We need a self-driving truck that fetches feeder trolleys in electronics plants and takes them to the placement machines. Today people push them, and a full one weighs 300 kg. The trolley is fixed: 770 mm long, 550 wide, 890 high. Its centre of mass is 510 mm in from the end you approach and 630 mm up. Underneath is a flat plate, underside 175 mm above the floor, with four 32 mm holes on a 620 x 170 mm pattern, the first pair 30 mm in from that end. Between the castors you have 360 mm free, however they've swivelled. People park trolleys up to 10 mm off. The machine's docking frame holds the trolley with its castors 250 mm off the floor, and the floor below is clear. Getting up there shouldn't take over 10 seconds.

The truck can't be wider than the trolley, because the gaps between machines are laid out for it, and it must turn round in a 2.2 m aisle with a trolley on. Keep it under 250 kg. We want 1.2 m/s empty and 0.7 m/s loaded. Floors have ramps up to 3% and hollows up to 5 mm deep, and they're static-dissipative, so the truck mustn't build up charge. It should run 8 hours on a battery and top itself up between jobs; the sites have 48 V chargers. Reckon on 300 lifts a day for ten years. People walk around it all day, so it has to satisfy ISO 3691-4.

We expect to sell about 150 a year. I'd like the build cost under €20,000. A lot of that will go on safety gear and drives. How you make it and who supplies it is up to you.

## Design

**What the trolley dictates**

The load is 300 kg, or 2,943 N. The truck must enter a 360 mm gap under a plate at 175 mm, then raise that plate by 250 mm. At 300 lifts a day for ten years, it does this about a million times.

**Why one leg under the trolley**

A counterbalanced truck needs no leg. But with the trolley's centre about 617 mm ahead of its front wheels and its own centre 150 mm behind them, it would have to weigh 300 × 617 / 150 = 1,234 kg. The limit is 250 kg.

Legs outside a 550 mm trolley make the truck 650 mm wide even if each is only 50 mm. A flat truck that drives right under has less than 175 mm of height for a lift that must extend by 250 mm, beside its drives and battery.

So a tower stands at the trolley's end, a fork rides on it, and one low leg reaches under the load. The load wheels are 620 mm from the tower's face, almost exactly under the trolley's centre of mass.

**How wide the foot can be**

The fork is 300 mm wide, or 320 over its safety edge, which leaves 20 mm to the castors on each side. Inside its 5 mm flanges there are 290 mm. The lowered fork must leave 25 mm for a finger, so the foot is 240 mm across. Inside it the two 85 mm load wheels get a track of 168 mm.

That is narrow. The load wheels carry about 3,440 N, so one lifts at 3,440 × 0.084 = 289 Nm. With the trolley raised, a bend at 0.35 m/s² asks for 0.35 × (300 × 0.90 + 220 × 0.4) = 125 Nm. That would do on a level floor, but a 3% slope across the truck and a 5 mm hollow under one load wheel add 105 Nm each, and these 335 Nm lift a wheel. With the fork raised, the safety controller therefore limits sideways acceleration to 0.1 m/s², or 246 Nm in all; with it lowered, to 0.35 m/s². Empty, a wheel lifts at about 500 × 0.084 = 42 Nm, and such a bend on a 3% slope asks for 57; the lean onto a castor still has to be worked out.

**One wheel that drives and steers**

Two driven wheels steering by speed difference would need load wheels that swivel. Two 85 mm castors with 18 mm trail sweep at least 242 mm side by side, and the foot has 230 inside. The load wheels are therefore fixed, and a 150 mm drive wheel under the tower steers ±95°. At 90° the truck turns about its load wheels and sweeps a radius of 955 mm.

On a 3% ramp with 2% drag and 0.3 m/s², 520 kg need 520 × (9.81 × 0.05 + 0.3) = 411 N. A 750 W servo gives 2.4 Nm × 16 × 0.9 = 34.6 Nm, or 461 N at the tread. It stands upright on the steering axis and drives through a 5:1 bevel gearbox and a spur train of 20, 42 and 64 teeth. Top speed is 1.47 m/s.

Steering uses a 200 W servo at 100:1, good for 54 Nm. Scrubbing on the spot takes roughly 0.6 × 1,660 N × 14 mm = 14 Nm. A crossed-roller ring carries the wheel.

**Keeping the drive wheel on the floor**

The empty truck needs side support, so two castors stand 170 mm off the centreline. Rigid ones would hold the drive wheel up in a hollow. These are sprung: each has two springs of 14.7 N/mm, preloaded by 11 mm, together 323 N.

With the truck's own centre of mass near the tower's face (estimated), the drive wheel would carry 1,660 N without castors. In a 5 mm hollow, fork first, the castors take about 890 N of it. The remaining 770 N gives 460 N of grip at a friction of 0.6, against the 411 N that a start at 0.3 m/s² on a ramp would need. The castors have 6 mm of upward travel. More would let the loaded truck lean further before a stop catches it.

**Lifting 300 mm in six seconds**

Trolley and moving carriage weigh about 348 kg, or 3,414 N. A trapezoidal screw at 30% efficiency would need 3,414 × 0.05 / 0.3 = 570 W at 50 mm/s. A 25 x 5 ball screw with a 5:1 gearbox manages with a 400 W servo: 1.27 × 5 × 0.85 × 2π / 0.005 = 6,780 N. A 200 W servo would give 3,420 N and leave nothing for friction. A ball screw runs back under load, so the motor has a 1.5 Nm brake; holding takes 0.54 Nm.

The carriage runs on two size 25 rails, with blocks 250 mm apart. The trolley's centre is 651 mm from the screw, so its moment loads each block with 2,943 × 0.651 / 0.25 / 2 = 3.8 kN.

**Fork and leg against a million lifts**

Two 15 mm blades in S355 carry the fork. Where they start to rise into the heel, each is 53 mm deep and sees 1,471 N × 497 mm / (15 × 53² / 6) = 104 MPa, counted without the deck. Each then sweeps into its upright in a 40 mm radius that no weld crosses. About 115 MPa is expected there, still to be measured.

The fork stands on ball washers, so its welding warp doesn't reach the guide blocks. Four cones with 8 mm tips enter the trolley's 32 mm holes and catch a 12 mm error.

The leg is a 120 x 80 x 5 tube. At its root it sees 3,440 N × 628 mm / 47,200 mm³ = 46 MPa. It is welded to a solid block, since a tube's thin wall would give under it.

**People around it**

Two safety scanners in the nose look at 185 mm, below the top of a lying 200 mm test body. A third looks out of the foot at 45 mm. A safety edge under the fork's rim drops the lift's brake. The navigation scanner's window starts at 1,222 mm, above a raised trolley at about 1,160. A conductive strap drains charge to the floor.

**Making 150 a year**

The cost aim rules out tooling that 150 trucks can't repay. Frame, fork and most covers are cut, folded and welded from steel sheet, plate and tube. The front cover and console shell are vacuum-formed ABS, because an injection tool for so large a cover would cost tens of thousands. The stop-button guards are sintered PA12. On the tower, only the rails' and screw blocks' seats need accuracy, so they are milled in one set-up after the tower is welded and before the leg goes on. Motors, gearboxes, guides, scanners and battery are bought.

**Cables that move**

The traction motor's cables lie in a slack coil of one and a half turns round the steering axis. The fork's two cables run in an energy chain, and the foot scanner's runs through the leg.

**Assembly and service**

The welded frame gets its load wheels, then the lift, then the drive deck with its steering drive, built on the bench. Castors, carriage, fork and console follow. The yoke comes up from below, its motor goes on from above, and electrics and covers close the truck.

For a new drive wheel, the truck is jacked up, the skirt's nose comes off and the yoke is steered across. Three screws free the bearing bracket and the wheel. A hatch on four screws opens the lift drive.

**Check against the brief**

- 300 kg payload and ten years of 300 lifts a day: to be tested. The fork's knees and the leg's root weld are the places to watch; their welds need a fatigue check before release. The ball screw's 120 million turns at 3,414 N take a dynamic rating of 3.414 × ∛120 = 16.8 kN, and none is specified yet.
- Trolley fit: met in height and width. With the fork at its lower switch the cones' tips pass at 165 mm, 10 mm under the plate, and the fork is 320 mm wide in the 360 mm gap, which leaves 10 mm beside a trolley parked 10 mm off. A trolley parked in a 5 mm hollow still leaves 5 mm. That is why the cones are only 12 mm high: at 17 mm they would leave nothing. Whether their flatter flanks still centre a full trolley has to be tested.
- Parking error of 10 mm: the cones catch 12 mm, which leaves 2 mm for the truck's own error; to be tested.
- Castors 250 mm up: met, 272 mm at the upper switch.
- Lift within 10 s: met, 6 s plus ramps for the full stroke.
- Width: met, 486 mm over the bumper.
- Aisle of 2.2 m: met, 1.91 m swept.
- Mass under 250 kg: estimated at 220 kg, to be weighed.
- Speed: met tower first on the straight, 1.4 m/s empty and 0.8 loaded against 1.2 and 0.7, as limited by the controller. Fork first it allows only 0.3 m/s, and loaded bends reach 0.7 only from a radius of 0.7² / 0.1 = 4.9 m; the buyer has to say whether that will do.
- Ramps and hollows: to be tested. At 0.3 m/s² grip would exceed the need by only about a tenth, before counting that a climb tower first shifts over 200 N off the drive wheel; in a hollow it would then slip. On the ramps in its map, the controller therefore starts the loaded truck at 0.1 m/s²: that needs 520 × (9.81 × 0.05 + 0.1) = 307 N, and with 175 N shifted off the wheel, 0.6 × (770 − 175) = 357 N of grip remain. Beyond the castors' 6 mm the drive wheel unloads quickly. Shims must come out of the castors as its tread wears.
- 8 hours: to be tested. The 48 V, 35 Ah pack allows 210 W on average; driving loaded takes about 110 W, the electronics 80 W and the lifts 300 × 3,414 × 0.3 / 28,800 = 11 W before losses. That leaves 9 W, so the daily driving time must be worked out first.
- Self-charging at 48 V: contacts sit in the nose; to be tested with the dock.
- ISO 3691-4 and static: to be tested. Sideways stability stays open with the single leg: on a 3% slope across the truck, with a 5 mm hollow under one load wheel, a loaded bend at 0.1 m/s² stays only 43 Nm below the 289 that lift a wheel. Held to that, loaded bends take longer. A trolley's centre of mass 15 mm off the middle uses up the 43 Nm, so the controller must carry trolleys low until they reach the machine, a rule it doesn't have yet. A low trolley stands in the nose scanners' plane at 185 mm, so their view along its flanks has to be checked first.
- €20,000: not costed; a priced parts list is due. Sheet metal, vacuum forming and standard bought drives serve it.

design.py (build123d, millimetres) builds the pieces and their assembly, and ends with product, the parts list, where each made piece names the folder of its shop programs. Its other words: bodies: what moves as one, the first standing still; joins: how the copies of a body hold; joints: a tree, each at 0 in the pose drawn; stops: copies that meet at the end of a range; couples: gears, screws, belts and cables; rolls: how it runs on the floor; springs: their two ends; cables: drawn only; order: each copy with the way it comes from, and how far; show: about six seconds of the product at work; along: threaded on before the wire is fixed; carries: the load of its use; yearly: how many are made in a year; spec: the ratings, loads, sizes and flows of such a product; drives: what moves each axis; tools: tool points with their payload; unit: two parts of one bought reducer or screw. Part 1 of 6:

FILE: design.py
"""Single-leg AMR that lifts and carries feeder trolleys: steered drive wheel, ball-screw lift, 300 kg."""

import functools
import math

from build123d import *


X, Y, Z = Vector(1, 0, 0), Vector(0, 1, 0), Vector(0, 0, 1)
SIDES = (-1, 1)
PITCH = {3: 0.5, 4: 0.7, 5: 0.8, 6: 1, 8: 1.25, 10: 1.5, 12: 1.75}  # ISO 261
CORE = {3: 2.5, 4: 3.3, 5: 4.2, 6: 5, 8: 6.8, 10: 8.5, 12: 10.2}
CLEAR = {3: 3.4, 4: 4.5, 5: 5.5, 6: 6.6, 8: 9, 10: 11}  # ISO 273
COUNTERBORE = {3: 6.5, 4: 8, 5: 9.5, 6: 11, 8: 15}
LEAD_IN, PRESS = 0.5, 0.02

# Tower frame. x = 0 is the tower's load face, z = 0 the floor.
PLATE, DECK = 10, 12
FRAME_LOW, FRAME_TOP = 25, 907
CHEEK_Y, CHEEK_FRONT = 180, 190
CHEEK_OUT = CHEEK_Y + PLATE
CHEEK_WINDOW_X = (100, 168)
CHEEK_NOSE_Z = 225  # under it the cheeks end at the mast plate, so that the scanners see back along the flanks
CHEEK_WINDOWS = ((288, 522), (585, 700), (742, 880))
CHEEK_PORT_X, CHEEK_PORT_D, CHEEK_PORTS = 40, 32, (290, 830)  # cable ways from the lift's recess
BUTTON_BAY = (20, 115)  # notch under the stop buttons
MAST_X = 68
MAST_BACK = MAST_X + DECK
SEAT_X = MAST_X + 2  # floor of the milled seats
MAST_WINDOW_W, MAST_WINDOWS = 110, ((280, 535), (735, 865))  # both lie above the drive deck, so that no way leads from the carriage's slots to the steering gear
CROSS_W, CROSS_H, CROSS_WALL = 60, 90, 5
CROSS_TOP = FRAME_LOW + CROSS_H
ROOT_W, ROOT_WAY_D = 140, 25  # the solid block on which the leg is welded, and its cable way
LOWER_DECK_Z, DRIVE_DECK_Z = 160, 262  # undersides
LOWER_DECK_TOP, DRIVE_DECK_TOP = LOWER_DECK_Z + DECK, DRIVE_DECK_Z + DECK
DECK_PORT = (106, 116, 32)  # x, y and size of the cable ways through both decks
DRIVE_DECK_Y = CHEEK_Y - 3  # room for the welds' pull and the powder
DRIVE_DECK_EDGE = ((218, DRIVE_DECK_Y), (258, 138), (286, 50))
LEDGE_X, LEDGE_W, LEDGE_T, LEDGE_HOLE = (MAST_BACK + 7, CHEEK_FRONT), 30, 15, 13  # the drive deck lies on a ledge on each cheek
LEDGE_SCREW_X, LEDGE_SCREW_Y, LEDGE_ACCESS_D, DECK_SCREW_Y = (102, 175), CHEEK_Y - LEDGE_W / 2, 22, 68  # it is bolted to both ledges and to the mast plate
YOKE_ROOM = 212

# Leg and foot
LEG_W, LEG_H, LEG_WALL, LEG_LOW, LEG_END = 120, 80, 5, 30, -380
LEG_TOP = LEG_LOW + LEG_H
LEG_PLATE_T = 15
LEG_WAY_D, LEG_WAY_Z = 20, 80  # cable way from the foot to the tower
LEG_STRIP = (-260, -12, 96)  # from, to, width
FOOT_X, FOOT_D, FOOT_WALL, FOOT_LOW, FOOT_RIM = -620, 240, 5, 18, 105
FOOT_GAP = 30  # half the angle that the ring leaves open for the waist
FOOT_TOP = FOOT_RIM + PLATE
FOOT_COVER_D, FOOT_COVER_T = 200, 2
WAIST_W, WAIST_T, WAIST_END_W, WAIST_FROM = 76, 60, 100, 30
WEB_Y = 45
LOAD_WHEEL_D, LOAD_HUB_D, LOAD_WHEEL_W, LOAD_WHEEL_Y = 85, 70, 40, 84
LOAD_AXLE_D, LOAD_AXLE_FLAT, LOAD_FLAT_W = 25, 10, DECK + 3
LOAD_AXLE_Z = LOAD_WHEEL_D / 2
TREAD_DRAFT = 0.5
FOOT_SCANNER_X, FOOT_SLOT_H, FOOT_SLOT_ANGLE = -65, 16, 62  # it looks ahead of the fork and to both sides, through a slot that reaches so far to each side of the axis

# Safety scanners, of the smallest size that is sold with a safety rating (80 x 80 x 86)
SCANNER_BODY, SCANNER_BODY_H, SCANNER_H, SCANNER_HEAD_D, SCANNER_HOLES = 80, 47, 86, 64, 50
SCAN_H, SCANNER_SOCKET_H, SCANNER_THREAD = 60, 10, 9  # scan plane and socket over the base, and the depth of its four M5
SCANNER_AT, SCAN_Z = (190, 181), 185  # the two in the nose look sideways, under the top of the lying test piece of ISO 3691-4, which is 200 thick
SCANNER_Z, FOOT_SCAN_Z = SCAN_Z - SCAN_H, FOOT_RIM - SCAN_H
SCANNER_BAY = SCANNER_BODY + 4
PERCH_T, PERCH_W, PERCH_REACH, PERCH_HOLES = 3, 62, 68, (60, 22)  # their brackets; reach and holes from the scanner's axis

# Ball bearings: bore, inner ring's outside, outside, width
B6002, B6005, B6203, B6204 = (15, 20.4, 32, 9), (25, 32, 47, 12), (17, 24.4, 40, 12), (20, 28.6, 47, 14)

# Sprung castors
# Their springs are soft and preloaded, so that the drive wheel keeps its grip in a dip and at a ramp's foot. As its tread wears, a shim comes out of each castor for each mm.
# The load wheels hold the truck upright; if one lifts, a castor's bump stop catches the lean.
CASTOR_X, CASTOR_Y, CASTOR_H, CASTOR_WHEEL_D, CASTOR_WHEEL_W, CASTOR_TRAIL = 134, 170, 88, 60, 36, 18
CASTOR_PLATE, CASTOR_HOLES, CASTOR_SHIMS, CASTOR_SHIM_T = (82, 60, 4), (68, 46), 4, 1
CARRIER_Z = CASTOR_H + CASTOR_SHIMS * CASTOR_SHIM_T
CARRIER_L, GUIDE_SPAN = 108, 80
GUIDE_D, GUIDE_L, GUIDE_THREAD, BUSH_D, BUSH_BODY, BUSH_FLANGE, BUSH_NOSE = 12, 80, 16, 16, 19, 28, 4
CASTOR_BUMP, CASTOR_DROOP, SPRING_SEAT = 6, CARRIER_Z - BUSH_NOSE + GUIDE_L - LOWER_DECK_Z, DECK + 2
SPRING_D, SPRING_WIRE, SPRING_COILS, SPRING_FREE = 27, 3.5, 8, 65
SPRING_L = LOWER_DECK_Z - CARRIER_Z - SPRING_SEAT

# Steered drive wheel, about the steering axis
STEER_X, STEER_RANGE = 185, 95
WHEEL_D, WHEEL_HUB_D, WHEEL_W = 150, 134, 56
AXLE_Z, AXLE_D = WHEEL_D / 2, 25
RING_LAND = 31  # hub and gear bear on the inner rings only
YOKE_Y, YOKE_T, YOKE_R, YOKE_TOP = 35, 15, 56, 240
YOKE_OUT = YOKE_Y + YOKE_T
SPLIT_Z, TONGUE, BRACKET_FLANGE, BRACKET_R = AXLE_Z + WHEEL_D / 2 + 4, (30, 6), 20, 34  # the plain cheek ends over the tread; a bracket with a tongue carries that bearing
SPUR_MODULE, PINION_TEETH, IDLER_TEETH, AXLE_TEETH, SPUR_W = 1.5, 20, 42, 64, 16
SPUR_Y = YOKE_OUT + 2
IDLER_Z = AXLE_Z + SPUR_MODULE * (AXLE_TEETH + IDLER_TEETH) / 2
BEVEL_Z = IDLER_Z + SPUR_MODULE * (IDLER_TEETH + PINION_TEETH) / 2
BEVEL_SIZE, BEVEL_HOLES, BEVEL_PILOT, BEVEL_SHAFT, BEVEL_RATIO = 70, 52, 40, 14, 5
BEVEL_NECK_H = 16  # the pilot round the gearbox's input
IDLER_W, PINION_W, AXLE_HUB_OUT = 20, 18, 71
PINION_HUB, STEER_PINION_HUB = (26, 10), (30, 9.5)  # diameter and length; they give the keys their length
CASE_T, CASE_DEPTH, CASE_GRIP, CASE_ROOMS = 33, 30, 22, ((AXLE_Z, 104), (IDLER_Z, 72), (BEVEL_Z, 42))
STEER_MODULE, STEER_TEETH, STEER_PINION_TEETH, STEER_W, STEER_RATIO = 2, 100, 20, 18, 20
STEER_PINION_Y = STEER_MODULE * (STEER_TEETH + STEER_PINION_TEETH) / 2
STEER_HUB_D, HUB_BORE, SPIGOT_H = 108, 50, 3
BACKLASH = 0.1
RING_BORE, RING_SPLIT, RING_D, RING_T, RING_INNER_PCD, RING_OUTER_PCD = 80, 122, 165, 22, 97, 147
RING_HOLES, HUB_ANGLES = 10, (0, 72, 108, 180, 252, 288)  # the motor's screws stand over the inner ring's other four holes
RING_Z = DRIVE_DECK_TOP - 2
MOTOR_HUB_D, MOTOR_HUB_H = 112, 30
MOTOR_HUB_Z = RING_Z + RING_T
TRACTION_Z = MOTOR_HUB_Z + MOTOR_HUB_H
STOP_PIN_D, STOP_PIN_L, STOP_PIN_R, STOP_PIN_UP = 16, 65, 33, 12
STOP_POST_D, STOP_POST_H, STOP_POST_R, STOP_POST_ANGLE = 20, 40, 94, 19  # the pin meets a post 3 degrees past the range
STEER_SWITCH_UP = 25  # on standoffs, it sees the pin's end when the wheel stands straight

# Servo motors: flange, pilot, bolt circle, screw, shaft, shaft's length, body's length
MOTOR_750, MOTOR_400, MOTOR_200 = (80, 70, 90, 6, 19, 35, 100), (60, 50, 70, 5, 14, 30, 100), (60, 50, 70, 5, 14, 30, 78)
MOTOR_FLANGE, BRAKE_L, BRAKE_HOLES, ENCODER_D, ENCODER_L, ENCODER_HOLES = 8, 35, 40, 48, 22, 38
# Size 60 planetary gearboxes
GEARBOX_D, GEARBOX_PILOT, GEARBOX_PCD, GEARBOX_SHAFT, GEARBOX_SHAFT_L = 60, 40, 52, 14, 35
ONE_STAGE, TWO_STAGE = 83, 95
COUPLING_D, TRACTION_COUPLING_L, LIFT_COUPLING_L, INPUT_HUB_D, CLAMP_R, CLAMP_HEAD, SLIT = 36, 60, 50, 32, 12.5, 4, 1

# Lift; the heights of carriage and fork are those with the fork lowered
LIFTED, STROKE = 285, 300
RAIL_Y, RAIL_W, RAIL_H, RAIL_LOW, RAIL_L, RAIL_PITCH, RAIL_HOLES = 105, 23, 22, 130, 660, 60, 11  # size 25 profile rail
BLOCK_W, BLOCK_L, BLOCK_STEEL, BLOCK_H, BLOCK_HOLES, BLOCK_Z = 48, 84, 58, 40, 35, (180, 430)  # the steel body lies between two plastic end caps
BLOCK_X = SEAT_X - BLOCK_H
SCREW_X, SCREW_D, SCREW_LEAD, LIFT_RATIO = 34, 25, 5, 5
NUT_D, NUT_FLANGE, NUT_FLATS, NUT_PCD, NUT_L = 40, 62, 48, 51, 51  # DIN 69051 nut
STEADY_Z, STEADY_T, STEADY_W = 175, 20, 104
THRUST_Z, THRUST_T, THRUST_W, THRUST_CAP_T = 570, 34, 124, 5
BRACKET_Z, BRACKET_T, BRACKET_W = 672, 16, 100
BLOCK_FRONT = 4
SCREW_END, LIFT_COUPLING_Z, LOCKNUT_H = 644, 621, 11
BAR_W, BAR_T, BAR_Z = 50, 40, (140, 462)
BAR_X = BLOCK_X - BAR_T
BEAM_Z, BEAM_T, BEAM_EAR, BEAM_W, BEAM_PLAY = 220, 25, 20, 124, 1.5
BEAM_SHIM = (8, 14, 0.5)  # DIN 988, 0.1 to 1, chosen to centre the nut on the screw
BUFFER_D, BUFFER_H = 20, 25  # both pairs meet the nut beam, behind the face cover
SWITCH_SIZE, SWITCH_GAP, SWITCH_SET, SWITCH_EARLY = (26, 40, 12), 2, 3, 3  # a guide block's steel comes to a switch's middle so far before the buffers
SWITCH_Y = -RAIL_Y - BLOCK_W / 2 - SWITCH_GAP - SWITCH_SIZE[0] / 2
SWITCH_Z = (BLOCK_Z[0] - BLOCK_STEEL / 2 + SWITCH_EARLY, BLOCK_Z[1] + BLOCK_STEEL / 2 + STROKE - SWITCH_EARLY)
CHAIN_Y, CHAIN_R, CHAIN_END, CHAIN_FIXED_Z, CHAIN_ARM_Z, CHAIN_ARM_T = 158, 28, (16, 30, 10), 350, 355, 3  # energy chain of the fork's two cables
CHAIN_X = (MAST_X - CHAIN_END[2] / 2 - 2 * CHAIN_R, MAST_X - CHAIN_END[2] / 2)
CHAIN_BORES = ((2, 5), (-2.5, 3))  # of its ends: distance from the middle, and the cable's size

# Fork and backrest
FORK_L = 720  # the tip lies 170 beyond the trolley's centre of mass, so that it takes 3.7 m/s2 to tip it, and the brake gives 1.8 at most
FINGER = 25  # ISO 13854: the lowered fork stays so far from leg and foot
FORK_W, FORK_T, FORK_TOP, FORK_LOW, FORK_BEND = 300, 5, 150, 92, 6
EDGE_W, EDGE_H, EDGE_BACK, EDGE_CARRIER = 15, 25, -6, (2, 16)  # the safety edge under the fork's rim, and the leg by which it is screwed on
EDGE_SCREW_X, EDGE_SCREW_Y = range(-740, -109, 210), 90
BACKREST_X, BACKREST_W, BACKREST_TOP, BACKREST_R = -69, 340, 488, 18
FORK_TIP = BACKREST_X - FORK_L
BALL_WASHER, HEEL_SHIM = (13, 24, 8), (14, 20, 0.5)  # DIN 6319 C with D, and DIN 988, 0.1 to 1, chosen so that all four seats bear
HEEL_GAP, HEEL_HOLE, HEEL_DOWEL_D, HEEL_SLOT = 3, 15, 12, 17
HEEL_SINK = BALL_WASHER[2] + HEEL_SHIM[2] - HEEL_GAP
HEEL_X = BAR_X - HEEL_GAP - DECK
HEEL_TOP = BACKREST_TOP - 6
BLADE_Y, BLADE_T, BLADE_END, BLADE_FRONT, BLADE_TOP, BLADE_R = 124, 15, -540, -65, 455, 40
KNEE_X, KNEE_ROOM = -120, (5, 2)  # from here a blade rises through the deck; the backrest clears its inner face with the bead, and its outer face
FORK_TONGUE_Y = BLADE_Y - 0.3
LOCATOR_X, LOCATOR_Y, LOCATOR_D, LOCATOR_TIP, LOCATOR_H = (-760, -140), 85, 30, 8, 12  # they catch a trolley that stands 12 aside, and pass under one that stands 5 low
READER_AT, READER_SIZE = (-44, -112), (36, 40, 36)
READER_SOCKETS = ((-8, 0), (8, 0))
READER_PORT = (-44, -30)
LOAD_EYE_PORT = (-44, 84)
FORK_CABLE_Z = BAR_Z[1] + 7
EYE_SIZE, EYE_Z = (32, 20, 12), FORK_TOP - 24
EYE_BACK, EYE_WINDOW = 45, (12, 20)  # the tip's sensors stand back, so that a key reaches their screws

# Skirt and covers
SHEET = 1.5
SKIRT_T, SKIRT_Y, SKIRT_FRONT, SKIRT_Z, SKIRT_R, SKIRT_REAR_R = 3, 230, 315, (20, 175), 120, 27
SKIRT_SEAM, SKIRT_GAP, SKIRT_SLOT, SKIRT_RELIEF = 100, 1, 9, 5  # the deck's corners are rounder by the relief, so the skirt bears only on straight edges
BUMPER_T, BUMPER_Z, BUMPER_FROM = 13, (24, 64), 130
CHARGE_Z, CHARGE_SIZE, CHARGE_WINDOW, CHARGE_HOLES = 110, (170, 64, 10), (116, 52), 146  # behind the skirt, so that the bumper has all its travel
CONTACT_Y, CONTACT_D, CONTACT_T, CONTACT_STUD, CONTACT_HOLES = 30, 40, 6, (12, 8), 28
CONTACT_SINK, DOCK_SWITCH_SIZE = CONTACT_T - SKIRT_T, (14, 30, 6)
GUARD_PATH, GUARD_FLANGE_TOP = ((MAST_BACK + SHEET / 2, 170), (MAST_BACK + SHEET / 2, 146), (215, 146), (291, 50)), 230
COVER_Y, COVER_LOW, COVER_R = 220, 250, 8
COVER_OUT = COVER_Y + SHEET
SEAM_X, FACET_ANGLE, FACET_W, NOSE_X = 200, 43, 90, 300
SHOULDER_Z, SHOULDER_ANGLE, SHOULDER_R = 925, 53, 20
FORMED_WALL = 3
STRIP_Z, STRIP_W, STRIP_T, STRIP_SCREW_Z = (310, 770), 70, 2, (345, 735)
LAMP_Z, LAMP_SIZE, LAMP_HOLES = 803, (76, 58, 10), 60
TOP_Z, TOP_T, TOP_STEP_X, TOP_SLOPE = 990, 2, 106, 14
SLOT_W, SLOT_Z = 54, (112, 815)  # a finger's room (ISO 13854) stays under and over the carriage
FACE_SEAM = THRUST_Z + THRUST_T / 2
HATCH_TONGUE, HATCH_SCREW_Z, HATCH_GAP = (56, 500), 880, 0.5  # the tongue's width and lower end
STOP_AT, STOP_GUARD_D, STOP_GUARD_H = (55, 172), 88, 42
PANEL_HOLE = 22.5  # IEC 60947-5-1
ISOLATOR_AT, CHARGE_SOCKET_Z, SPEAKER_AT = (134, 642), 688, (48, 430)  # on the far side
ISOLATOR_PLATE, ISOLATOR_HOLES, ISOLATOR_STANDOFF, ISOLATOR_PLATE_Z = (106, 108, 2), (92, 90), 25, 653
HAND_HOLE_D, HAND_HOLE_Z = 90, 470  # in the nose, before the brake's release lever

# Neck, console and mast. The console has a frame of its own, tilted forward.
NECK_X, NECK_L, NECK_W, NECK_WALL = 159, 80, 200, 3
CONSOLE_AT, CONSOLE_TILT = (109, 0, 1063), 18
CONSOLE_PLAN = ((-140, 70, 50), (-50, 122, 120), (142, 122, 70))  # half of the outline, with its corners' radii
ARM_T, RIM_T, RIM_FROM = 6, 8, -72
SHELL_H, SHELL_DRAFT, SHELL_R = 48, 12, 30
SHELL_GAP = 0.3  # under the shell's trimmed edge
SHELL_TOP = RIM_T + SHELL_H
CHIN_H, CHIN_DRAFT, CHIN_R, CHIN_WALL = 46, 15, 25, 2.5
DISPLAY_X, DISPLAY_SIZE, DISPLAY_CUT, DISPLAY_R, DISPLAY_HOLES = 45, (90, 120, 4), (66, 92), 4, (76, 106)
KEY_AT, RESET_AT, ANTENNA_AT = (-20, -50), (-20, 50), (45, 76)
POST_X, POST_D, POST_WALL, POST_TOP = 30, 90, 5, 1168
CUP_D, CUP_Z, CUP_SCREW_Z = 112, (1118, 1172), 1159
LIGHT_H, LIGHT_WALL, VISOR_T, VISOR_X, VISOR_W = 18, 5, 3, -67, 100
LIDAR_Z = CUP_Z[1] + LIGHT_H + VISOR_T
LIDAR_D, LIDAR_BASE_H, LIDAR_WINDOW_D, LIDAR_WINDOW_H, LIDAR_CAP_H, LIDAR_PCD = 94, 29, 64, 55, 6, 64
MAST_WALL = (CUP_D - POST_D) // 2 + POST_WALL + 1
LIDAR_SPACER = (4.3, 7, LIGHT_H)
CAMERA_SIZE, CAMERA_X = (25, 90, 25), -36
CAMERA_WAY_D, CAMERA_WAY_Z = 18, 1152  # both plugs of its lead pass

# Electrics
PANEL_X, PANEL_T, PANEL_W = MAST_BACK + 8, 5, 350
DRIVE_PANEL_Z, CONTROL_PANEL_Z = (326, 530), (720, 887)
TRAY_Z, TRAY_T, TRAY_W, TRAY_BACK, TRAY_FRONT, TRAY_TONGUE = 540, 4, 340, 36, 222, (276, 200)
BATTERY_X, BATTERY_SIZE = 92, (160, 320, 170)
DRIVE_Y, DRIVE_Z, DRIVE_SIZE = (-154, -118, -82), 428, (32, 130, 80)
CONVERTER_AT, CONVERTER_SIZE = (-16, 428), (76, 130, 30)
CONTACTOR_Y, CONTACTOR_Z = 118, (372, 428, 484)
CONTROLLER_AT, CONTROLLER_SIZE = (-60, 803), (225, 136)
IO_AT, IO_SIZE, IO_HOLES = (99, 803), (84, 124), (74, 114)
IO_SOCKETS = [(-32, y) for y in (-40, 20, 40)] + [(32, y) for y in (-40, -20, 0, 20)]
SAFETY_AT, SAFETY_SIZE = (158, 803), (32, 100, 90)
FUSE_AT, CONTROL_FUSE_AT, BUSBAR_AT = (40, 690), (58, 508), (232, -116)
CLAMP_W, CLAMP_H = 10, 14
SWIVEL_BORES, FORK_BORES, BASE_BORES = ((-11, 8), (7, 4), (14, 5)), ((-7, 5), (6, 3)), ((9, 6), (-9, 3))  # of the cable clamps: distance from the screw, and the cable's size
SWIVEL_LOOP_Z, BASE_CLAMP_AT = 514, ((294, 92), (205, 124))
TOP_PORT, NECK_PORT_D, READER_PORT_D, BUMPER_PORT_D = (130, 140, 32), 25, 16, 12
BOARD_T, LAMP_BOARD, RING_BOARD = 1.6, (70, 52), (92, 36, 72)

# Feeder trolley: the load
TROLLEY_X, TROLLEY_W, TROLLEY_TOP, TROLLEY_CLEAR = (-850, -80), 520, 1110, 260
TROLLEY_CENTRE = -617  # of its mass


def sin(degrees):
    return math.sin(math.radians(degrees))


def cos(degrees):
    return math.cos(math.radians(degrees))


def tan(degrees):
    return math.tan(math.radians(degrees))


def level(z):
    """Sketch plane with x and y."""
    return Plane.XY.offset(z)


def side(y):
    """Sketch plane with x and z."""
    return Plane((0, y, 0), x_dir=X, z_dir=-Y)


def end(x):
    """Sketch plane with y and z."""
    return Plane((x, 0, 0), x_dir=Y, z_dir=X)


def facing(way, points):
    """Places whose z axis points that way: a screw's head looks along it."""
    return [Plane(point, z_dir=way).location for point in points]


def sunk(places, depth):
    return [place * Pos(0, 0, -depth) for place in places]


def within(frame, places):
    return [frame * place for place in places]


def circle(d, count, z, start=0):
    return [(d / 2 * cos(start + 360 * k / count), d / 2 * sin(start + 360 * k / count), z) for k in range(count)]


def corners(a, b, z):
    return [(i * a / 2, j * b / 2, z) for i in SIDES for j in SIDES]


def around(middle, size):
    return middle - size / 2, middle + size / 2


def bevel(size=LEAD_IN):
    """Marks a corner of an outline as chamfered; a plain third number rounds it."""
    return -size


def mirrored(half):
    """An outline from its half on the positive side of the first axis."""
    return [*half, *((p[0], -p[1], *p[2:]) for p in reversed(half))]


def outline(plane, points):
    """A closed sketch through corners (a, b), (a, b, radius) or (a, b, bevel())."""
    at = [Vector(p[0], p[1]) for p in points]
    turns = []
    for k, point in enumerate(points):
        size = point[2] if len(point) > 2 else 0
        come, go = (at[k] - at[k - 1]).normalized(), (at[(k + 1) % len(at)] - at[k]).normalized()
        back = size * tan(come.get_angle(go) / 2) if size > 0 else -size
        turns.append((at[k] - come * back, at[k] + go * back, come, size))
    with BuildSketch(plane) as sketch:
        with BuildLine():
            for k, (start, stop, come, size) in enumerate(turns):
                if (start - turns[k - 1][1]).length > 1e-6:
                    Line(turns[k - 1][1], start)
                if size > 0:
                    TangentArc(start, stop, tangent=come)
                elif size < 0:
                    Line(start, stop)
        make_face()
    return sketch.sketch


def oblong(plane, a, b, radius=0):
    """A rectangle from a[0] to a[1] and from b[0] to b[1]."""
    return outline(plane, [(a[0], b[0], radius), (a[1], b[0], radius), (a[1], b[1], radius), (a[0], b[1], radius)])


def folded(plane, path, thickness):
    """The section of a folded sheet: its middle line runs through path, whose corners give their inside radius."""
    at = [Vector(p[0], p[1]) for p in path]
    ways = [(b - a).normalized() for a, b in zip(at, at[1:])]
    faces = []
    for hand in SIDES:
        points = []
        for k, point in enumerate(path):
            come, go = ways[max(k - 1, 0)], ways[min(k, len(ways) - 1)]
            shift = Z.cross(come + go) * (hand * thickness / 2 / (1 + come.dot(go)))
            radius = point[2] + thickness * (hand * come.cross(go).Z < 0) if len(point) > 2 else 0
            points.append(((at[k] + shift).X, (at[k] + shift).Y, radius))
        faces.append(points)
    return outline(plane, faces[0] + faces[1][::-1])


def gear_outline(z, module, teeth):
    """Involute teeth of 20 degrees, the first on +x."""
    pitch = module * teeth / 2
    base, tip, root = pitch * cos(20), pitch + module, pitch - 1.25 * module
    involute = lambda angle: math.tan(angle) - angle
    half = lambda r: math.degrees((math.pi * module / 2 - BACKLASH) / (2 * pitch) + involute(math.radians(20)) - involute(math.acos(base / max(r, base))))
    at = lambda r, angle: (r * cos(angle), r * sin(angle))
    start = max(base, root)
    with BuildSketch() as tooth:
        with BuildLine():
            for hand in SIDES:
                ThreePointArc(*(at(r, hand * half(r)) for r in (start, (start + tip) / 2, tip)))
            ThreePointArc(at(tip, -half(tip)), (tip, 0), at(tip, half(tip)))
            Polyline(at(start, half(start)), at(root - module, half(start)), at(root - module, -half(start)), at(start, -half(start)))
        make_face()
    with BuildSketch(level(z)) as sketch:
        Circle(root)
        with PolarLocations(0, teeth):
            add(tooth.sketch)
    return sketch.sketch


# Features. Each is used inside a BuildPart; holes start at their place and run along its -z.
ADD, CUT, KEEP = Mode.ADD, Mode.SUBTRACT, Mode.INTERSECT


def block(xs, ys, zs, mode=ADD):
    with Locations((min(xs), min(ys), min(zs))):
        Box(abs(xs[1] - xs[0]), abs(ys[1] - ys[0]), abs(zs[1] - zs[0]), align=Align.MIN, mode=mode)


def disc(d, zs, mode=ADD, at=(0, 0)):
    with Locations((*at, min(zs))):
        Cylinder(d / 2, abs(zs[1] - zs[0]), align=(Align.CENTER, Align.CENTER, Align.MIN), mode=mode)


def boss(places, d, height):
    with Locations(*places):
        Cylinder(d / 2, height, align=(Align.CENTER, Align.CENTER, Align.MIN))


def turned(profile, mode=ADD):
    """Revolves a profile of (radius, z) about z."""
    revolve(outline(Plane.XZ, profile), Axis.Z, mode=mode)


def hexagon(across_flats, zs, mode=ADD):
    extrude(outline(level(zs[0]), [p[:2] for p in circle(across_flats / cos(30), 6, 0)]), zs[1] - zs[0], dir=Z, mode=mode)


def drill(places, d, depth, point=False):
    with Locations(*places):
        Cylinder(d / 2, depth, align=(Align.CENTER, Align.CENTER, Align.MAX), mode=CUT)
    if point:
        countersink(sunk(places, depth), d, 118)


def countersink(places, d, angle=90):
    with Locations(*places):
        Cone(0, d / 2, d / 2 / tan(angle / 2), align=(Align.CENTER, Align.CENTER, Align.MAX), mode=CUT)


def lead_in(places, d):
    with Locations(*places):
        Cone(d / 2, d / 2 + LEAD_IN, LEAD_IN, align=(Align.CENTER, Align.CENTER, Align.MAX), mode=CUT)


def seat(places, d, depth, point=False):
    """A bored or reamed hole with its lead-in."""
    drill(places, d, depth, point)
    lead_in(places, d)


def dowel_hole(places, d, depth, point=False):
    """The loose end of a dowel, with play for two drilling jigs."""
    drill(places, d + 0.3, depth, point)
    countersink(places, d + 1.5)


def tap(places, d, depth):
    """A blind thread, drilled three pitches deeper."""
    drill(places, CORE[d], depth + 3 * PITCH[d], point=True)
    drill(places, d, depth)


def counterbore(places, d, sink, depth):
    """For cap screws whose heads bear at these places, sink below the face."""
    drill(sunk(places, -sink), COUNTERBORE[d], sink)
    drill(places, CLEAR[d], depth)


def keyway(bore, zs, hand=1):
    """DIN 6885 keyway in a hub, on that side of x."""
    width, height, in_shaft = KEYS[bore]
    block((0, hand * (bore / 2 + height - in_shaft + 0.3)), around(0, width), zs, CUT)


def key_seat(shaft, middle, length, hand=1):
    """DIN 6885 key seat in a shaft along z, on that side of x."""
    width, height, in_shaft = KEYS[shaft]
    extrude(oblong(end(hand * (shaft / 2 - in_shaft)), around(0, width), around(middle, length), width / 2), height, dir=X * hand, mode=CUT)


KEYS = {14: (5, 5, 3), 25: (8, 7, 4)}  # by shaft: width, height, depth in the shaft
# Middle along the shaft and length. Under the motors' peak torque no flank bears more than 130 MPa, under the brakes' 80.
WHEEL_KEY, GEAR_KEY, PINION_KEY, GEARBOX_KEY, SCREW_KEY, MOTOR_KEY = (0, 50), (58.5, 22), (55, 25), (-20, 25), (632, 20), (-17, 20)

# Frames of the sub-assemblies
HOME = Location()
HALF_TURN = Rot(0, 0, 180)
YOKE = Pos(STEER_X, 0, 0)
FORK = Pos(0, 0, LIFTED)
FOOT = Pos(FOOT_X, 0, 0)
CONSOLE = Location(CONSOLE_AT, (0, CONSOLE_TILT, 0))
POST = Pos(POST_X, 0, 0)
LIFT = Pos(SCREW_X, 0, 0)
ALONG_Y = Rot(-90, 0, 0)
AXLE, IDLER, BEVEL = (YOKE * Pos(0, 0, z) * ALONG_Y for z in (AXLE_Z, IDLER_Z, BEVEL_Z))
TRACTION = YOKE * Pos(0, 0, TRACTION_Z)
STEER_BOX = YOKE * Pos(0, STEER_PINION_Y, DRIVE_DECK_TOP)
STEER_MESH = Rot(0, 0, 180 / STEER_PINION_TEETH)
STEER_MOTOR = STEER_BOX * Pos(0, 0, TWO_STAGE)
LIFT_BOX = LIFT * Pos(0, 0, BRACKET_Z + BRACKET_T)
LIFT_MOTOR = LIFT_BOX * Pos(0, 0, ONE_STAGE) * Rot(0, 0, -90)
LIFT_ROTOR = LIFT_BOX * Pos(0, 0, ONE_STAGE) * HALF_TURN
LOAD_WHEELS = [FOOT * Pos(0, s * LOAD_WHEEL_Y, LOAD_AXLE_Z) * Rot(-s * 90, 0, 0) for s in SIDES]
CASTORS = [Pos(CASTOR_X, s * CASTOR_Y, 0) for s in SIDES]
PERCHES = [Pos(SCANNER_AT[0], s * SCANNER_AT[1], SCANNER_Z) for s in SIDES]
SCANNERS = [place * Rot(0, 0, s * 90) for place, s in zip(PERCHES, SIDES)]
FOOT_SCANNER = FOOT * Pos(FOOT_SCANNER_X, 0, FOOT_RIM) * Rot(0, 180, 0)
STOPS = [Pos(STOP_AT[0], s * STOP_AT[1], TOP_Z) for s in SIDES]
READER = Pos(*READER_AT, BACKREST_TOP)
BUSBAR = Pos(*BUSBAR_AT, DRIVE_DECK_TOP)
CHARGER = Plane((SKIRT_FRONT - SKIRT_T - CHARGE_SIZE[2], 0, CHARGE_Z), x_dir=Y, z_dir=X).location
DOCK_SWITCH = CHARGER * Rot(0, 180, 0)
DISPLAY = Pos(DISPLAY_X, 0, SHELL_TOP)
RING_LIGHT = POST * Pos(0, 0, CUP_Z[1] + 0.5)
CAMERA = Plane((CAMERA_X, 0, CUP_SCREW_Z), x_dir=Y, z_dir=-X).location
JUNCTION = Plane((HEEL_X, 0, 350), x_dir=-Y, z_dir=-X).location
SWITCHES = [Plane((MAST_X, SWITCH_Y, z), x_dir=-Y, z_dir=-X).location for z in SWITCH_Z]
STEER_SWITCH = YOKE * Plane((0, -STOP_PIN_R - STOP_PIN_L - SWITCH_GAP - SWITCH_SIZE[0] / 2, DRIVE_DECK_TOP + STEER_SWITCH_UP), x_dir=-Y, z_dir=Z).location
CHAIN_ENDS = [Plane((x + CHAIN_END[2] / 2, CHAIN_Y, z), x_dir=-Y, z_dir=-X).location for x, z in zip(CHAIN_X, (CHAIN_ARM_Z, CHAIN_FIXED_Z))]  # on the fork, on the frame
TIP_EYES = [Plane((FORK_TIP + EYE_BACK, s * (FORK_W / 2 - FORK_T), EYE_Z), x_dir=-X, z_dir=-Y * s).location for s in SIDES]
LOAD_EYE = Plane((-200, BLADE_Y, EYE_Z), x_dir=Z, z_dir=-Y).location


def on_panel(y, z):
    return Plane((PANEL_X + PANEL_T, y, z), x_dir=Y, z_dir=X).location


def on_far_side(x, y, z):
    return Plane((x, y, z), x_dir=-X, z_dir=Y).location


def on_facet(hand, z, proud=0):
    """The middle of a corner facet of the front cover, z pointing out."""
    along, out = Vector(cos(FACET_ANGLE), -hand * sin(FACET_ANGLE), 0), Vector(sin(FACET_ANGLE), hand * cos(FACET_ANGLE), 0)
    return Plane(Vector(SEAM_X, hand * COVER_OUT, z) + along * (FACET_W / 2 - 3) + out * proud, x_dir=along * -hand, z_dir=out).location


def top_slope(x):
    """Height of the top cover's underside in front of its step."""
    return SHOULDER_Z - TOP_T + (SEAM_X - x) * tan(TOP_SLOPE)


def console_height(x, above=0):
    return CONSOLE_AT[2] - (x - CONSOLE_AT[0]) * tan(CONSOLE_TILT) + above / cos(CONSOLE_TILT)


DRIVES = [on_panel(y, DRIVE_Z) for y in DRIVE_Y]
CONTACTORS = [on_panel(CONTACTOR_Y, z) for z in CONTACTOR_Z]
CONVERTER, CONTROLLER, SAFETY_CONTROLLER = on_panel(*CONVERTER_AT), on_panel(*CONTROLLER_AT), on_panel(*SAFETY_AT)
CONTROL_FUSE = on_panel(*CONTROL_FUSE_AT)
IO_BOARD = on_panel(*IO_AT) * Pos(0, 0, 10 - PANEL_T)
FUSE = on_far_side(FUSE_AT[0], CHEEK_OUT, FUSE_AT[1])
ISOLATOR, CHARGE_SOCKET, SERVICE = (on_far_side(ISOLATOR_AT[0], CHEEK_OUT + ISOLATOR_STANDOFF + ISOLATOR_PLATE[2], z) for z in (ISOLATOR_AT[1], CHARGE_SOCKET_Z, ISOLATOR_PLATE_Z))
SPEAKER = on_far_side(SPEAKER_AT[0], COVER_Y, SPEAKER_AT[1])
LAMPS = [on_facet(s, LAMP_Z) for s in SIDES]
SLOPE_WAY = Vector(sin(TOP_SLOPE), 0, cos(TOP_SLOPE))

# Where the screws bear, each pattern in the frame of the pieces that it joins
FOOT_COVER_SCREWS = facing(Z, circle(180, 4, FOOT_TOP + FOOT_COVER_T, 45))
LEG_STRIP_SCREWS = facing(Z, [(x, s * 36, LEG_TOP + SHEET) for x in (LEG_STRIP[0] + 14, LEG_STRIP[1] - 24) for s in SIDES])
LOAD_AXLE_SCREWS = facing(-Z, [(0, s * (WEB_Y + DECK / 2), LOAD_AXLE_Z - LOAD_AXLE_FLAT) for s in SIDES])
CASTOR_SCREWS = facing(-Z, corners(*CASTOR_HOLES, CASTOR_H - CASTOR_PLATE[2]))
GUIDES = facing(-Z, [(0, s * GUIDE_SPAN / 2, LOWER_DECK_Z - GUIDE_L) for s in SIDES])
SCANNER_THREADS = facing(-Z, corners(SCANNER_HOLES, SCANNER_HOLES, 0))
SCANNER_SCREWS, FOOT_SCANNER_SCREWS = sunk(SCANNER_THREADS, -PERCH_T), sunk(SCANNER_THREADS, 5.5 - PLATE)
PERCH_SCREWS = facing(-Z, [(PERCH_HOLES[0], s * PERCH_HOLES[1] / 2, LOWER_DECK_Z - PERCH_T - SCANNER_Z) for s in SIDES])
LEDGES = [Pos(0, s * (CHEEK_Y - LEDGE_W / 2), 0) for s in SIDES]
LEDGE_WASHERS = facing(-Z, [(x, s * LEDGE_SCREW_Y, DRIVE_DECK_Z - LEDGE_T) for s in SIDES for x in LEDGE_SCREW_X])
DECK_BACK_SCREWS = facing(-X, [(MAST_X, s * DECK_SCREW_Y, DRIVE_DECK_Z + DECK / 2) for s in SIDES])
BEVEL_SCREWS = {s: facing(Y * s, [(a, s * (YOKE_OUT - 6.5), BEVEL_Z + b) for a, b, _ in corners(BEVEL_HOLES, BEVEL_HOLES, 0)]) for s in SIDES}
CASE_SCREWS = facing(Y, [(s * x, YOKE_OUT + CASE_GRIP, z) for x, z in ((45, 132), (30, 208)) for s in SIDES])
YOKE_SCREWS = {s: facing(Z, [(k * 47, s * (YOKE_Y + YOKE_T / 2), YOKE_TOP + 9) for k in SIDES]) for s in SIDES}
YOKE_DOWELS = {s: facing(Z, [(0, s * (YOKE_Y + YOKE_T / 2), YOKE_TOP)]) for s in SIDES}
BEARING_BRACKET_SCREWS = facing(-Z, [(s * 45, -YOKE_Y - YOKE_T / 2, SPLIT_Z - BRACKET_FLANGE) for s in SIDES])
RING_SCREWS = facing(Z, circle(RING_OUTER_PCD, RING_HOLES, RING_Z + RING_T - 6, 180 / RING_HOLES))
HUB_SCREWS = facing(Z, [(RING_INNER_PCD / 2 * cos(a), RING_INNER_PCD / 2 * sin(a), TRACTION_Z - 10) for a in HUB_ANGLES])
STOP_POSTS = facing(Z, [(s * STOP_POST_R * cos(STOP_POST_ANGLE), STOP_POST_R * sin(STOP_POST_ANGLE), DRIVE_DECK_TOP) for s in SIDES])
STOP_PIN = Plane((0, -STOP_PIN_R, STOP_PIN_UP), z_dir=-Y).location
PIN_LOCK, PIN_LOCK_L = Pos(0, -47, MOTOR_HUB_H), MOTOR_HUB_H - STOP_PIN_UP - STOP_PIN_D // 2
GEARBOX_FACE = facing(-Z, circle(GEARBOX_PCD, 4, 0, 45))
BRAKE_SCREWS = facing(Z, [(s * BRAKE_HOLES / 2, 0, BRAKE_L - 6) for s in SIDES])
TRACTION_COUPLING, LIFT_COUPLING = TRACTION * Pos(0, 0, -TRACTION_COUPLING_L - 9), LIFT * Pos(0, 0, LIFT_COUPLING_Z)
COUPLING_SCREWS = {length: facing(Y, [(CLAMP_R, CLAMP_HEAD, z) for z in (7, length - 7)]) for length in (TRACTION_COUPLING_L, LIFT_COUPLING_L)}
INPUT_SCREWS = {length: facing(Y, [(CLAMP_R - 1.5, CLAMP_HEAD, length - 12)]) for length in (ONE_STAGE, TWO_STAGE)}
ENCODER_SCREWS = facing(Z, [(0, s * ENCODER_HOLES / 2, ENCODER_L - 2) for s in SIDES])
RAIL_SCREWS = facing(-X, [(9 - RAIL_H, 0, (RAIL_L - RAIL_PITCH * (RAIL_HOLES - 1)) / 2 + k * RAIL_PITCH) for k in range(RAIL_HOLES)])
RAILS = [Pos(SEAT_X, s * RAIL_Y, RAIL_LOW) for s in SIDES]
BARS = [Pos(0, s * RAIL_Y, 0) for s in SIDES]
BLOCK_SCREWS = facing(-X, [(BAR_X + 7, a, z + b) for z in BLOCK_Z for a, b, _ in corners(BLOCK_HOLES, BLOCK_HOLES, 0)])
BEAM_SCREWS = facing(-X, [(BAR_X + 9, 0, BEAM_Z + BEAM_T / 2)])
HEEL_SEATS = facing(-X, [(BAR_X + HEEL_SINK, 0, z) for z in BLOCK_Z])
HEEL_FACES = facing(-X, [(HEEL_X, 0, z) for z in BLOCK_Z])
HEEL_DOWELS = facing(-X, [(BAR_X, 0, 335)])
NUT_SCREWS = facing(-Z, [(NUT_PCD / 2 * cos(a + 90 * s), NUT_PCD / 2 * sin(a + 90 * s), BEAM_Z - 10) for s in SIDES for a in (-45, 0, 45)])
STEADY_SCREWS = facing(X, [(MAST_BACK, s * 42, STEADY_Z + STEADY_T / 2) for s in SIDES])
THRUST_SCREWS = facing(X, [(MAST_BACK, s * y, THRUST_Z + THRUST_T / 2) for y in (32, 52) for s in SIDES])
BRACKET_SCREWS = facing(X, [(MAST_BACK, s * 38, BRACKET_Z + BRACKET_T / 2) for s in SIDES])
THRUST_CAP_SCREWS = facing(Z, corners(44, 52, THRUST_Z + THRUST_T + THRUST_CAP_T))
LOWER_BUFFERS = facing(Z, [(-12, s * 42, STEADY_Z + STEADY_T) for s in SIDES])
UPPER_BUFFERS = facing(-Z, [(-12, s * 48, THRUST_Z) for s in SIDES])
SWITCH_WASHERS = facing(Z, [(0, s * 10, SWITCH_SIZE[2]) for s in SIDES])
CHAIN_SCREWS = facing(Z, [(s * (CHAIN_END[0] / 2 + 5), 0, 3) for s in SIDES])
CHAIN_ARM_SCREWS = facing(X, [(BLOCK_X + CHAIN_ARM_T, RAIL_Y + s * 14, CHAIN_ARM_Z) for s in SIDES])
EYE_SCREWS = facing(Z, [(s * 11, 0, EYE_SIZE[2]) for s in SIDES])
LOCATORS = facing(Z, [(x, s * LOCATOR_Y, FORK_TOP) for x in LOCATOR_X for s in SIDES])
EDGE_SCREWS = [*(place for s in SIDES for place in facing(Y * s, [(x, s * (FORK_W / 2 + EDGE_CARRIER[0]), FORK_LOW + EDGE_CARRIER[1] / 2) for x in EDGE_SCREW_X])),
               *facing(-X, [(FORK_TIP - EDGE_CARRIER[0], s * EDGE_SCREW_Y, FORK_LOW + EDGE_CARRIER[1] / 2) for s in SIDES])]
BACKREST_SCREWS = {s: facing(Y * s, [(HEEL_X + DECK / 2, s * BACKREST_W / 2, z) for z in (160, 310, 455)]) for s in SIDES}
READER_SCREWS = facing(Z, [(0, s * (READER_SIZE[1] / 2 + 6), 3) for s in SIDES])
JUNCTION_SCREWS = facing(Z, [(0, s * 46, 6) for s in SIDES])
FACE_SCREWS = facing(-X, [(-SHEET, s * (CHEEK_Y + PLATE / 2), z) for s in SIDES for z in (70, 225)])
SEAM_SCREWS = facing(-X, [(-SHEET, s * 40, FACE_SEAM + k * 8) for k in SIDES for s in SIDES])
HATCH_SCREWS = facing(-X, [(-SHEET, s * RAIL_Y, HATCH_SCREW_Z) for s in SIDES])

SIDE_REAR_SCREWS = {s: facing(-X, [(-2 * SHEET, s * (CHEEK_Y + PLATE / 2), z) for z in (280, 620, 960)]) for s in SIDES}
SIDE_SCREWS = {s: facing(Y * s, [(179, s * COVER_OUT, z) for z in (280, 590, 890)]) for s in SIDES}
STRIP_SCREWS = {s: [on_facet(s, z, STRIP_T) for z in STRIP_SCREW_Z] for s in SIDES}
LAMP_SCREWS = facing(-Z, [(s * LAMP_HOLES / 2, 0, -FORMED_WALL) for s in SIDES])
TOP_SCREWS = facing(Z, [(7, s * (CHEEK_Y + PLATE / 2), TOP_Z) for s in SIDES])
SLOPE_SCREWS = facing(SLOPE_WAY, [Vector(160, s * (CHEEK_Y + PLATE / 2), top_slope(160)) + SLOPE_WAY * TOP_T for s in SIDES])
GUARD_SCREWS = facing(X, [(MAST_BACK + SHEET, s * 160, z) for s in SIDES for z in (188, 217)])
SKIRT_SIDE_SCREWS = [facing(Y * s, [(SKIRT_SEAM + 14, s * SKIRT_Y, LOWER_DECK_Z + DECK / 2)])[0] for s in SIDES]
SKIRT_NOSE_SCREWS = facing(X, [(SKIRT_FRONT, s * 85, LOWER_DECK_Z + DECK / 2) for s in SIDES])
QUARTER_SCREWS = {s: facing(Y * s, [(x, s * SKIRT_Y, LOWER_DECK_Z + DECK / 2) for x in (42, SKIRT_SEAM - 14)]) for s in SIDES}
BUMPER_SCREWS = [*(facing(-Y * s, [(160, s * (SKIRT_Y - SKIRT_T), sum(BUMPER_Z) / 2)])[0] for s in SIDES),
                 *facing(-X, [(SKIRT_FRONT - SKIRT_T, s * 85, sum(BUMPER_Z) / 2) for s in SIDES])]
BUMPER_LEAD = facing(X, [(SKIRT_FRONT, -60, sum(BUMPER_Z) / 2)])[0]
CHARGER_SCREWS = facing(Z, [(s * CHARGE_HOLES / 2, 0, CHARGE_SIZE[2] + SKIRT_T) for s in SIDES])
CONTACTS = [Pos(s * CONTACT_Y, 0, CHARGE_SIZE[2] - CONTACT_SINK) for s in SIDES]
CONTACT_SCREWS = facing(-Z, [(s * CONTACT_HOLES / 2, 0, CONTACT_SINK - CHARGE_SIZE[2]) for s in SIDES])
DOCK_SWITCH_SCREWS = facing(Z, [(0, s * 10, DOCK_SWITCH_SIZE[2]) for s in SIDES])
LUG_T, LUG_L, LUG_BARREL = 1.5, 22, 7
LUGS = [CHARGER * place * Pos(0, 0, -CONTACT_STUD[1]) * Rot(180, 0, -90) for place in CONTACTS]
STRAP = Plane((MAST_BACK, -110, 60), x_dir=Y, z_dir=X).location
NECK_SCREWS = facing(-Z, [(NECK_X + a, b, FRAME_TOP - PLATE) for a, b, _ in corners(40, 150, 0)])
NECK_DOWELS = facing(Z, [(NECK_X, s * 85, FRAME_TOP) for s in SIDES])
NECK_PORTS = facing(-X, [(NECK_X - NECK_L / 2, s * 18, 1030) for s in SIDES])
RIM_SCREWS = facing(Z, [(x, s * 80, RIM_T) for x in (28, 80) for s in SIDES])
CHIN_SCREWS = facing(-Z, [(-24, s * 66, -ARM_T - 6) for s in SIDES])
DISPLAY_SCREWS = facing(Z, corners(*DISPLAY_HOLES, DISPLAY_SIZE[2]))
CUP_SCREWS = [facing(Y * s, [(0, s * (CUP_D / 2 + 2), CUP_SCREW_Z)])[0] for s in SIDES]
CAMERA_WAY = facing(-X, [(CAMERA_X - POST_X, 0, CAMERA_WAY_Z)])
LIDAR_SCREWS = facing(-Z, circle(LIDAR_PCD, 3, POST_TOP, 60))
RING_BOARD_SCREWS = facing(Z, circle(RING_BOARD[2], 3, BOARD_T))
CAMERA_SCREWS = facing(-Z, [(s * 22.5, 0, -2) for s in SIDES])
PANEL_SCREWS = {zs: facing(X, [(PANEL_X + PANEL_T, s * 164, z) for s in SIDES for z in (zs[0] + 8, zs[1] - 8)]) for zs in (DRIVE_PANEL_Z, CONTROL_PANEL_Z)}
TRAY_SCREWS = facing(X, [(MAST_BACK + TRAY_T, s * y, TRAY_Z + 24) for s in SIDES for y in (75, 145)])
BATTERY_SCREWS = facing(Z, [(BATTERY_X + BATTERY_SIZE[0] + 12, s * 70, TRAY_Z + TRAY_T + 3) for s in SIDES])
DRIVE_SCREWS = facing(Z, [(0, s * (DRIVE_SIZE[1] / 2 + 6), 3) for s in SIDES])
CONVERTER_SCREWS = facing(Z, [(s * 24, s * (CONVERTER_SIZE[1] / 2 + 6), 3) for s in SIDES])
CONTACTOR_SCREWS = facing(Z, [(s * 24, s * 14, 3) for s in SIDES])
CONTROLLER_SCREWS = facing(Z, corners(CONTROLLER_SIZE[0] - 14, CONTROLLER_SIZE[1] - 14, 3))
SAFETY_SCREWS = facing(Z, [(0, s * (SAFETY_SIZE[1] / 2 + 6), 3) for s in SIDES])
SERVICE_SCREWS = facing(Z, corners(*ISOLATOR_HOLES, 0))
IO_SCREWS = facing(Z, corners(*IO_HOLES, BOARD_T))
FUSE_SCREWS = facing(Z, [(s * 20, 0, 4) for s in SIDES])
CONTROL_FUSE_SCREWS = facing(Z, [(0, s * 13, 3) for s in SIDES])
BUSBAR_SCREWS = facing(Z, [(0, s * 26, 4) for s in SIDES])
SWIVEL_CLAMP = Plane((PANEL_X + PANEL_T, -45, SWIVEL_LOOP_Z), x_dir=Z, z_dir=X).location
FORK_CLAMP = Plane((BAR_X + CLAMP_W / 2 + 1, RAIL_Y, BAR_Z[1]), x_dir=Y, z_dir=Z).location
BASE_CLAMPS = [Plane((x, s * y, LOWER_DECK_Z), x_dir=way, z_dir=-Z).location for s in SIDES for (x, y), way in zip(BASE_CLAMP_AT, (X, Y * s))]
CLAMP_SCREW = Pos(0, 0, CLAMP_H)
TOP_PORTS = facing(Z, [(TOP_PORT[0], s * TOP_PORT[1], FRAME_TOP) for s in SIDES])
SPEAKER_SCREWS = facing(Z, [(s * 28, s * 28, SHEET) for s in SIDES])


def both(pattern):
    return pattern[-1] + pattern[1]


def each(frames, places):
    return [frame * place for frame in frames for place in places]


def motor_screws(motor):
    return facing(Z, circle(motor[2], 4, MOTOR_FLANGE, 45))


# Frame, leg and foot: one weldment

def make_cheek():
    """Side plate of the tower, about its middle plane; the same on both sides."""
    middle = Pos(0, -(CHEEK_Y + PLATE / 2), 0)
    through = lambda places: facing(Y, [(p.position.X, PLATE / 2, p.position.Z) for p in places])
    with BuildPart() as cheek:
        extrude(outline(side(-PLATE / 2), [(0, FRAME_LOW), (MAST_BACK, FRAME_LOW), (MAST_BACK, CHEEK_NOSE_Z, 10), (CHEEK_FRONT, CHEEK_NOSE_Z, 5), (CHEEK_FRONT, top_slope(CHEEK_FRONT), 3),
                                           (BUTTON_BAY[1], top_slope(BUTTON_BAY[1]), 3), (BUTTON_BAY[1], FRAME_TOP + 8, 10), (BUTTON_BAY[0], FRAME_TOP + 8, 10),
                                           (BUTTON_BAY[0], TOP_Z - TOP_T, 3), (0, TOP_Z - TOP_T)]), PLATE, dir=Y)
        for zs in CHEEK_WINDOWS:
            extrude(oblong(side(-PLATE / 2), CHEEK_WINDOW_X, zs, 15), PLATE, dir=Y, mode=CUT)
        drill(facing(Y, [(CHEEK_PORT_X, PLATE / 2, z) for z in CHEEK_PORTS]), CHEEK_PORT_D, PLATE)
        drill(through(SIDE_SCREWS[1] + within(FUSE, FUSE_SCREWS) + within(SERVICE, SERVICE_SCREWS)), 4, PLATE)
        tap(within(middle, sunk(FACE_SCREWS[2:], SHEET) + sunk(SIDE_REAR_SCREWS[1], 2 * SHEET) + sunk([TOP_SCREWS[1], SLOPE_SCREWS[1]], TOP_T)), 4, 10)
    return cheek.part


SEAT_R, MAST_HOLDS = 8, [(s * 75, z) for s in SIDES for z in (135, 400, 840)]  # by these the welded tower is screwed to pillars for milling
SEAT_PLAY, SEAT_EAR = 0.06, 18  # a block lies between the flanks of two ears, which run on past its corners
SCREW_BLOCKS = {"steady block": (STEADY_Z, STEADY_T, STEADY_W), "thrust block": (THRUST_Z, THRUST_T, THRUST_W), "motor bracket": (BRACKET_Z, BRACKET_T, BRACKET_W)}
MAST_SEATS = [*(("rail", around(s * (RAIL_Y + 1), RAIL_W + 2), (RAIL_LOW - SEAT_R, HATCH_SCREW_Z + 12)) for s in SIDES),
              *((name, around(0, w), (z, z + t + 0.2)) for name, (z, t, w) in SCREW_BLOCKS.items()),
              *((name, around(s * (w + SEAT_PLAY - SEAT_EAR) / 2, SEAT_EAR), (z - SEAT_R, z + t + SEAT_R)) for name, (z, t, w) in SCREW_BLOCKS.items() for s in SIDES)]


def make_mast_plate():
    """Carries the rails and the screw's blocks in seats that are milled once the tower is welded, before the leg goes on; each rail lies against the inner flank."""
    through = lambda places: facing(X, [(MAST_BACK, p.position.Y, p.position.Z) for p in places])
    with BuildPart() as plate:
        block((MAST_X, MAST_BACK), (-CHEEK_Y, CHEEK_Y), (FRAME_LOW, FRAME_TOP))
        for zs in MAST_WINDOWS:
            extrude(oblong(end(MAST_X), around(0, MAST_WINDOW_W), zs, 20), DECK, dir=X, mode=CUT)
        for _, ys, zs in MAST_SEATS:
            extrude(oblong(end(MAST_X), ys, zs, SEAT_R), SEAT_X - MAST_X, dir=X, mode=CUT)
        drill(through(each(RAILS, RAIL_SCREWS) + TRAY_SCREWS + [STRAP]), 6, DECK)
        drill(STEADY_SCREWS + THRUST_SCREWS + BRACKET_SCREWS + facing(X, [(MAST_BACK, *at) for at in MAST_HOLDS]), CLEAR[8], DECK)
        drill(through(PANEL_SCREWS[DRIVE_PANEL_Z] + PANEL_SCREWS[CONTROL_PANEL_Z]), 5, DECK)
        drill(through(each(SWITCHES, SWITCH_WASHERS) + within(CHAIN_ENDS[1], CHAIN_SCREWS) + HATCH_SCREWS + GUARD_SCREWS), 4, DECK)
        drill(DECK_BACK_SCREWS, CLEAR[6], DECK)  # from a jig that lies on the ledges
    return plate.part


CROSS_X, CROSS_L = (MAST_X - CROSS_W, MAST_X), CHEEK_Y - ROOT_W / 2
ROOT_WAYS = ((facing(-X, [(CROSS_X[0], 0, LEG_WAY_Z)])[0], 0.75 * CROSS_W), (facing(Z, [(sum(CROSS_X) / 2, 0, CROSS_TOP)])[0], CROSS_TOP - LEG_WAY_Z))  # mouth and depth


def make_leg_root():
    """Solid, so that all four walls of the leg end on metal that doesn't give."""
    with BuildPart() as root:
        block(CROSS_X, around(0, ROOT_W), (FRAME_LOW, CROSS_TOP))
        for place, depth in ROOT_WAYS:
            drill([place], ROOT_WAY_D, depth, point=True)
            countersink([place], ROOT_WAY_D + 4)
    return root.part


def make_cross_tube():
    """One on each side takes the leg's moment from its root out to the cheek; about its middle."""
    with BuildPart() as tube:
        xs, zs = CROSS_X, (FRAME_LOW, CROSS_TOP)
        extrude(oblong(side(-CROSS_L / 2), xs, zs, 2 * CROSS_WALL), CROSS_L, dir=Y)
        extrude(oblong(side(-CROSS_L / 2), (xs[0] + CROSS_WALL, xs[1] - CROSS_WALL), (zs[0] + CROSS_WALL, zs[1] - CROSS_WALL), CROSS_WALL), CROSS_L, dir=Y, mode=CUT)
        drill(facing(-Z, [(sum(xs) / 2, 0, FRAME_LOW)]), 9, CROSS_WALL)  # vent
    return tube.part


def make_deck_ledge():
    """Both are held in one plane by a jig plate while they are welded."""
    with BuildPart() as ledge:
        block(LEDGE_X, around(0, LEDGE_W), (DRIVE_DECK_Z - LEDGE_T, DRIVE_DECK_Z))
        drill(facing(Z, [(x, 0, DRIVE_DECK_Z) for x in LEDGE_SCREW_X]), LEDGE_HOLE, LEDGE_T)
    return ledge.part


def make_leg():
    with BuildPart() as leg:
        length = MAST_X - CROSS_W - LEG_END
        extrude(oblong(end(LEG_END), around(0, LEG_W), (LEG_LOW, LEG_TOP), 2 * LEG_WALL), length, dir=X)
        extrude(oblong(end(LEG_END), around(0, LEG_W - 2 * LEG_WALL), (LEG_LOW + LEG_WALL, LEG_TOP - LEG_WALL), LEG_WALL), length, dir=X, mode=CUT)
        drill(sunk(LEG_STRIP_SCREWS, SHEET), 4, LEG_WALL)
    return leg.part


def make_leg_plate():
    """Closes the leg, so that all four walls of the tube and all four sides of the waist are welded."""
    with BuildPart() as plate:
        extrude(oblong(end(LEG_END), around(0, LEG_W), (LEG_LOW, LEG_TOP), 2 * LEG_WALL), LEG_PLATE_T, dir=-X)
        drill(facing(X, [(LEG_END, 0, LEG_WAY_Z)]), LEG_WAY_D, LEG_PLATE_T)
    return plate.part


WAIST_TO = LEG_END - LEG_PLATE_T - FOOT_X


def make_waist():
    """Joins foot and leg: its tongue lies between the webs, its end on the leg's plate."""
    inner, outer = FOOT_D / 2 - FOOT_WALL, FOOT_D / 2
    ring_in, ring_out = (inner * cos(FOOT_GAP), inner * sin(FOOT_GAP)), (outer * cos(FOOT_GAP), outer * sin(FOOT_GAP))
    with BuildPart() as waist:
        extrude(outline(level(FOOT_RIM - WAIST_T), mirrored([(WAIST_FROM, WEB_Y), (ring_in[0], WEB_Y, 4), ring_in, ring_out, (ring_out[0] + 22, WAIST_W / 2, 50), (WAIST_TO - 40, WAIST_W / 2, 40),
                                                           (WAIST_TO - 10, WAIST_END_W / 2, 10), (WAIST_TO, WAIST_END_W / 2)])), WAIST_T, dir=Z)
        drill(facing(X, [(WAIST_TO, 0, LEG_WAY_Z)]), LEG_WAY_D, WAIST_TO - WAIST_FROM)
    return waist.part
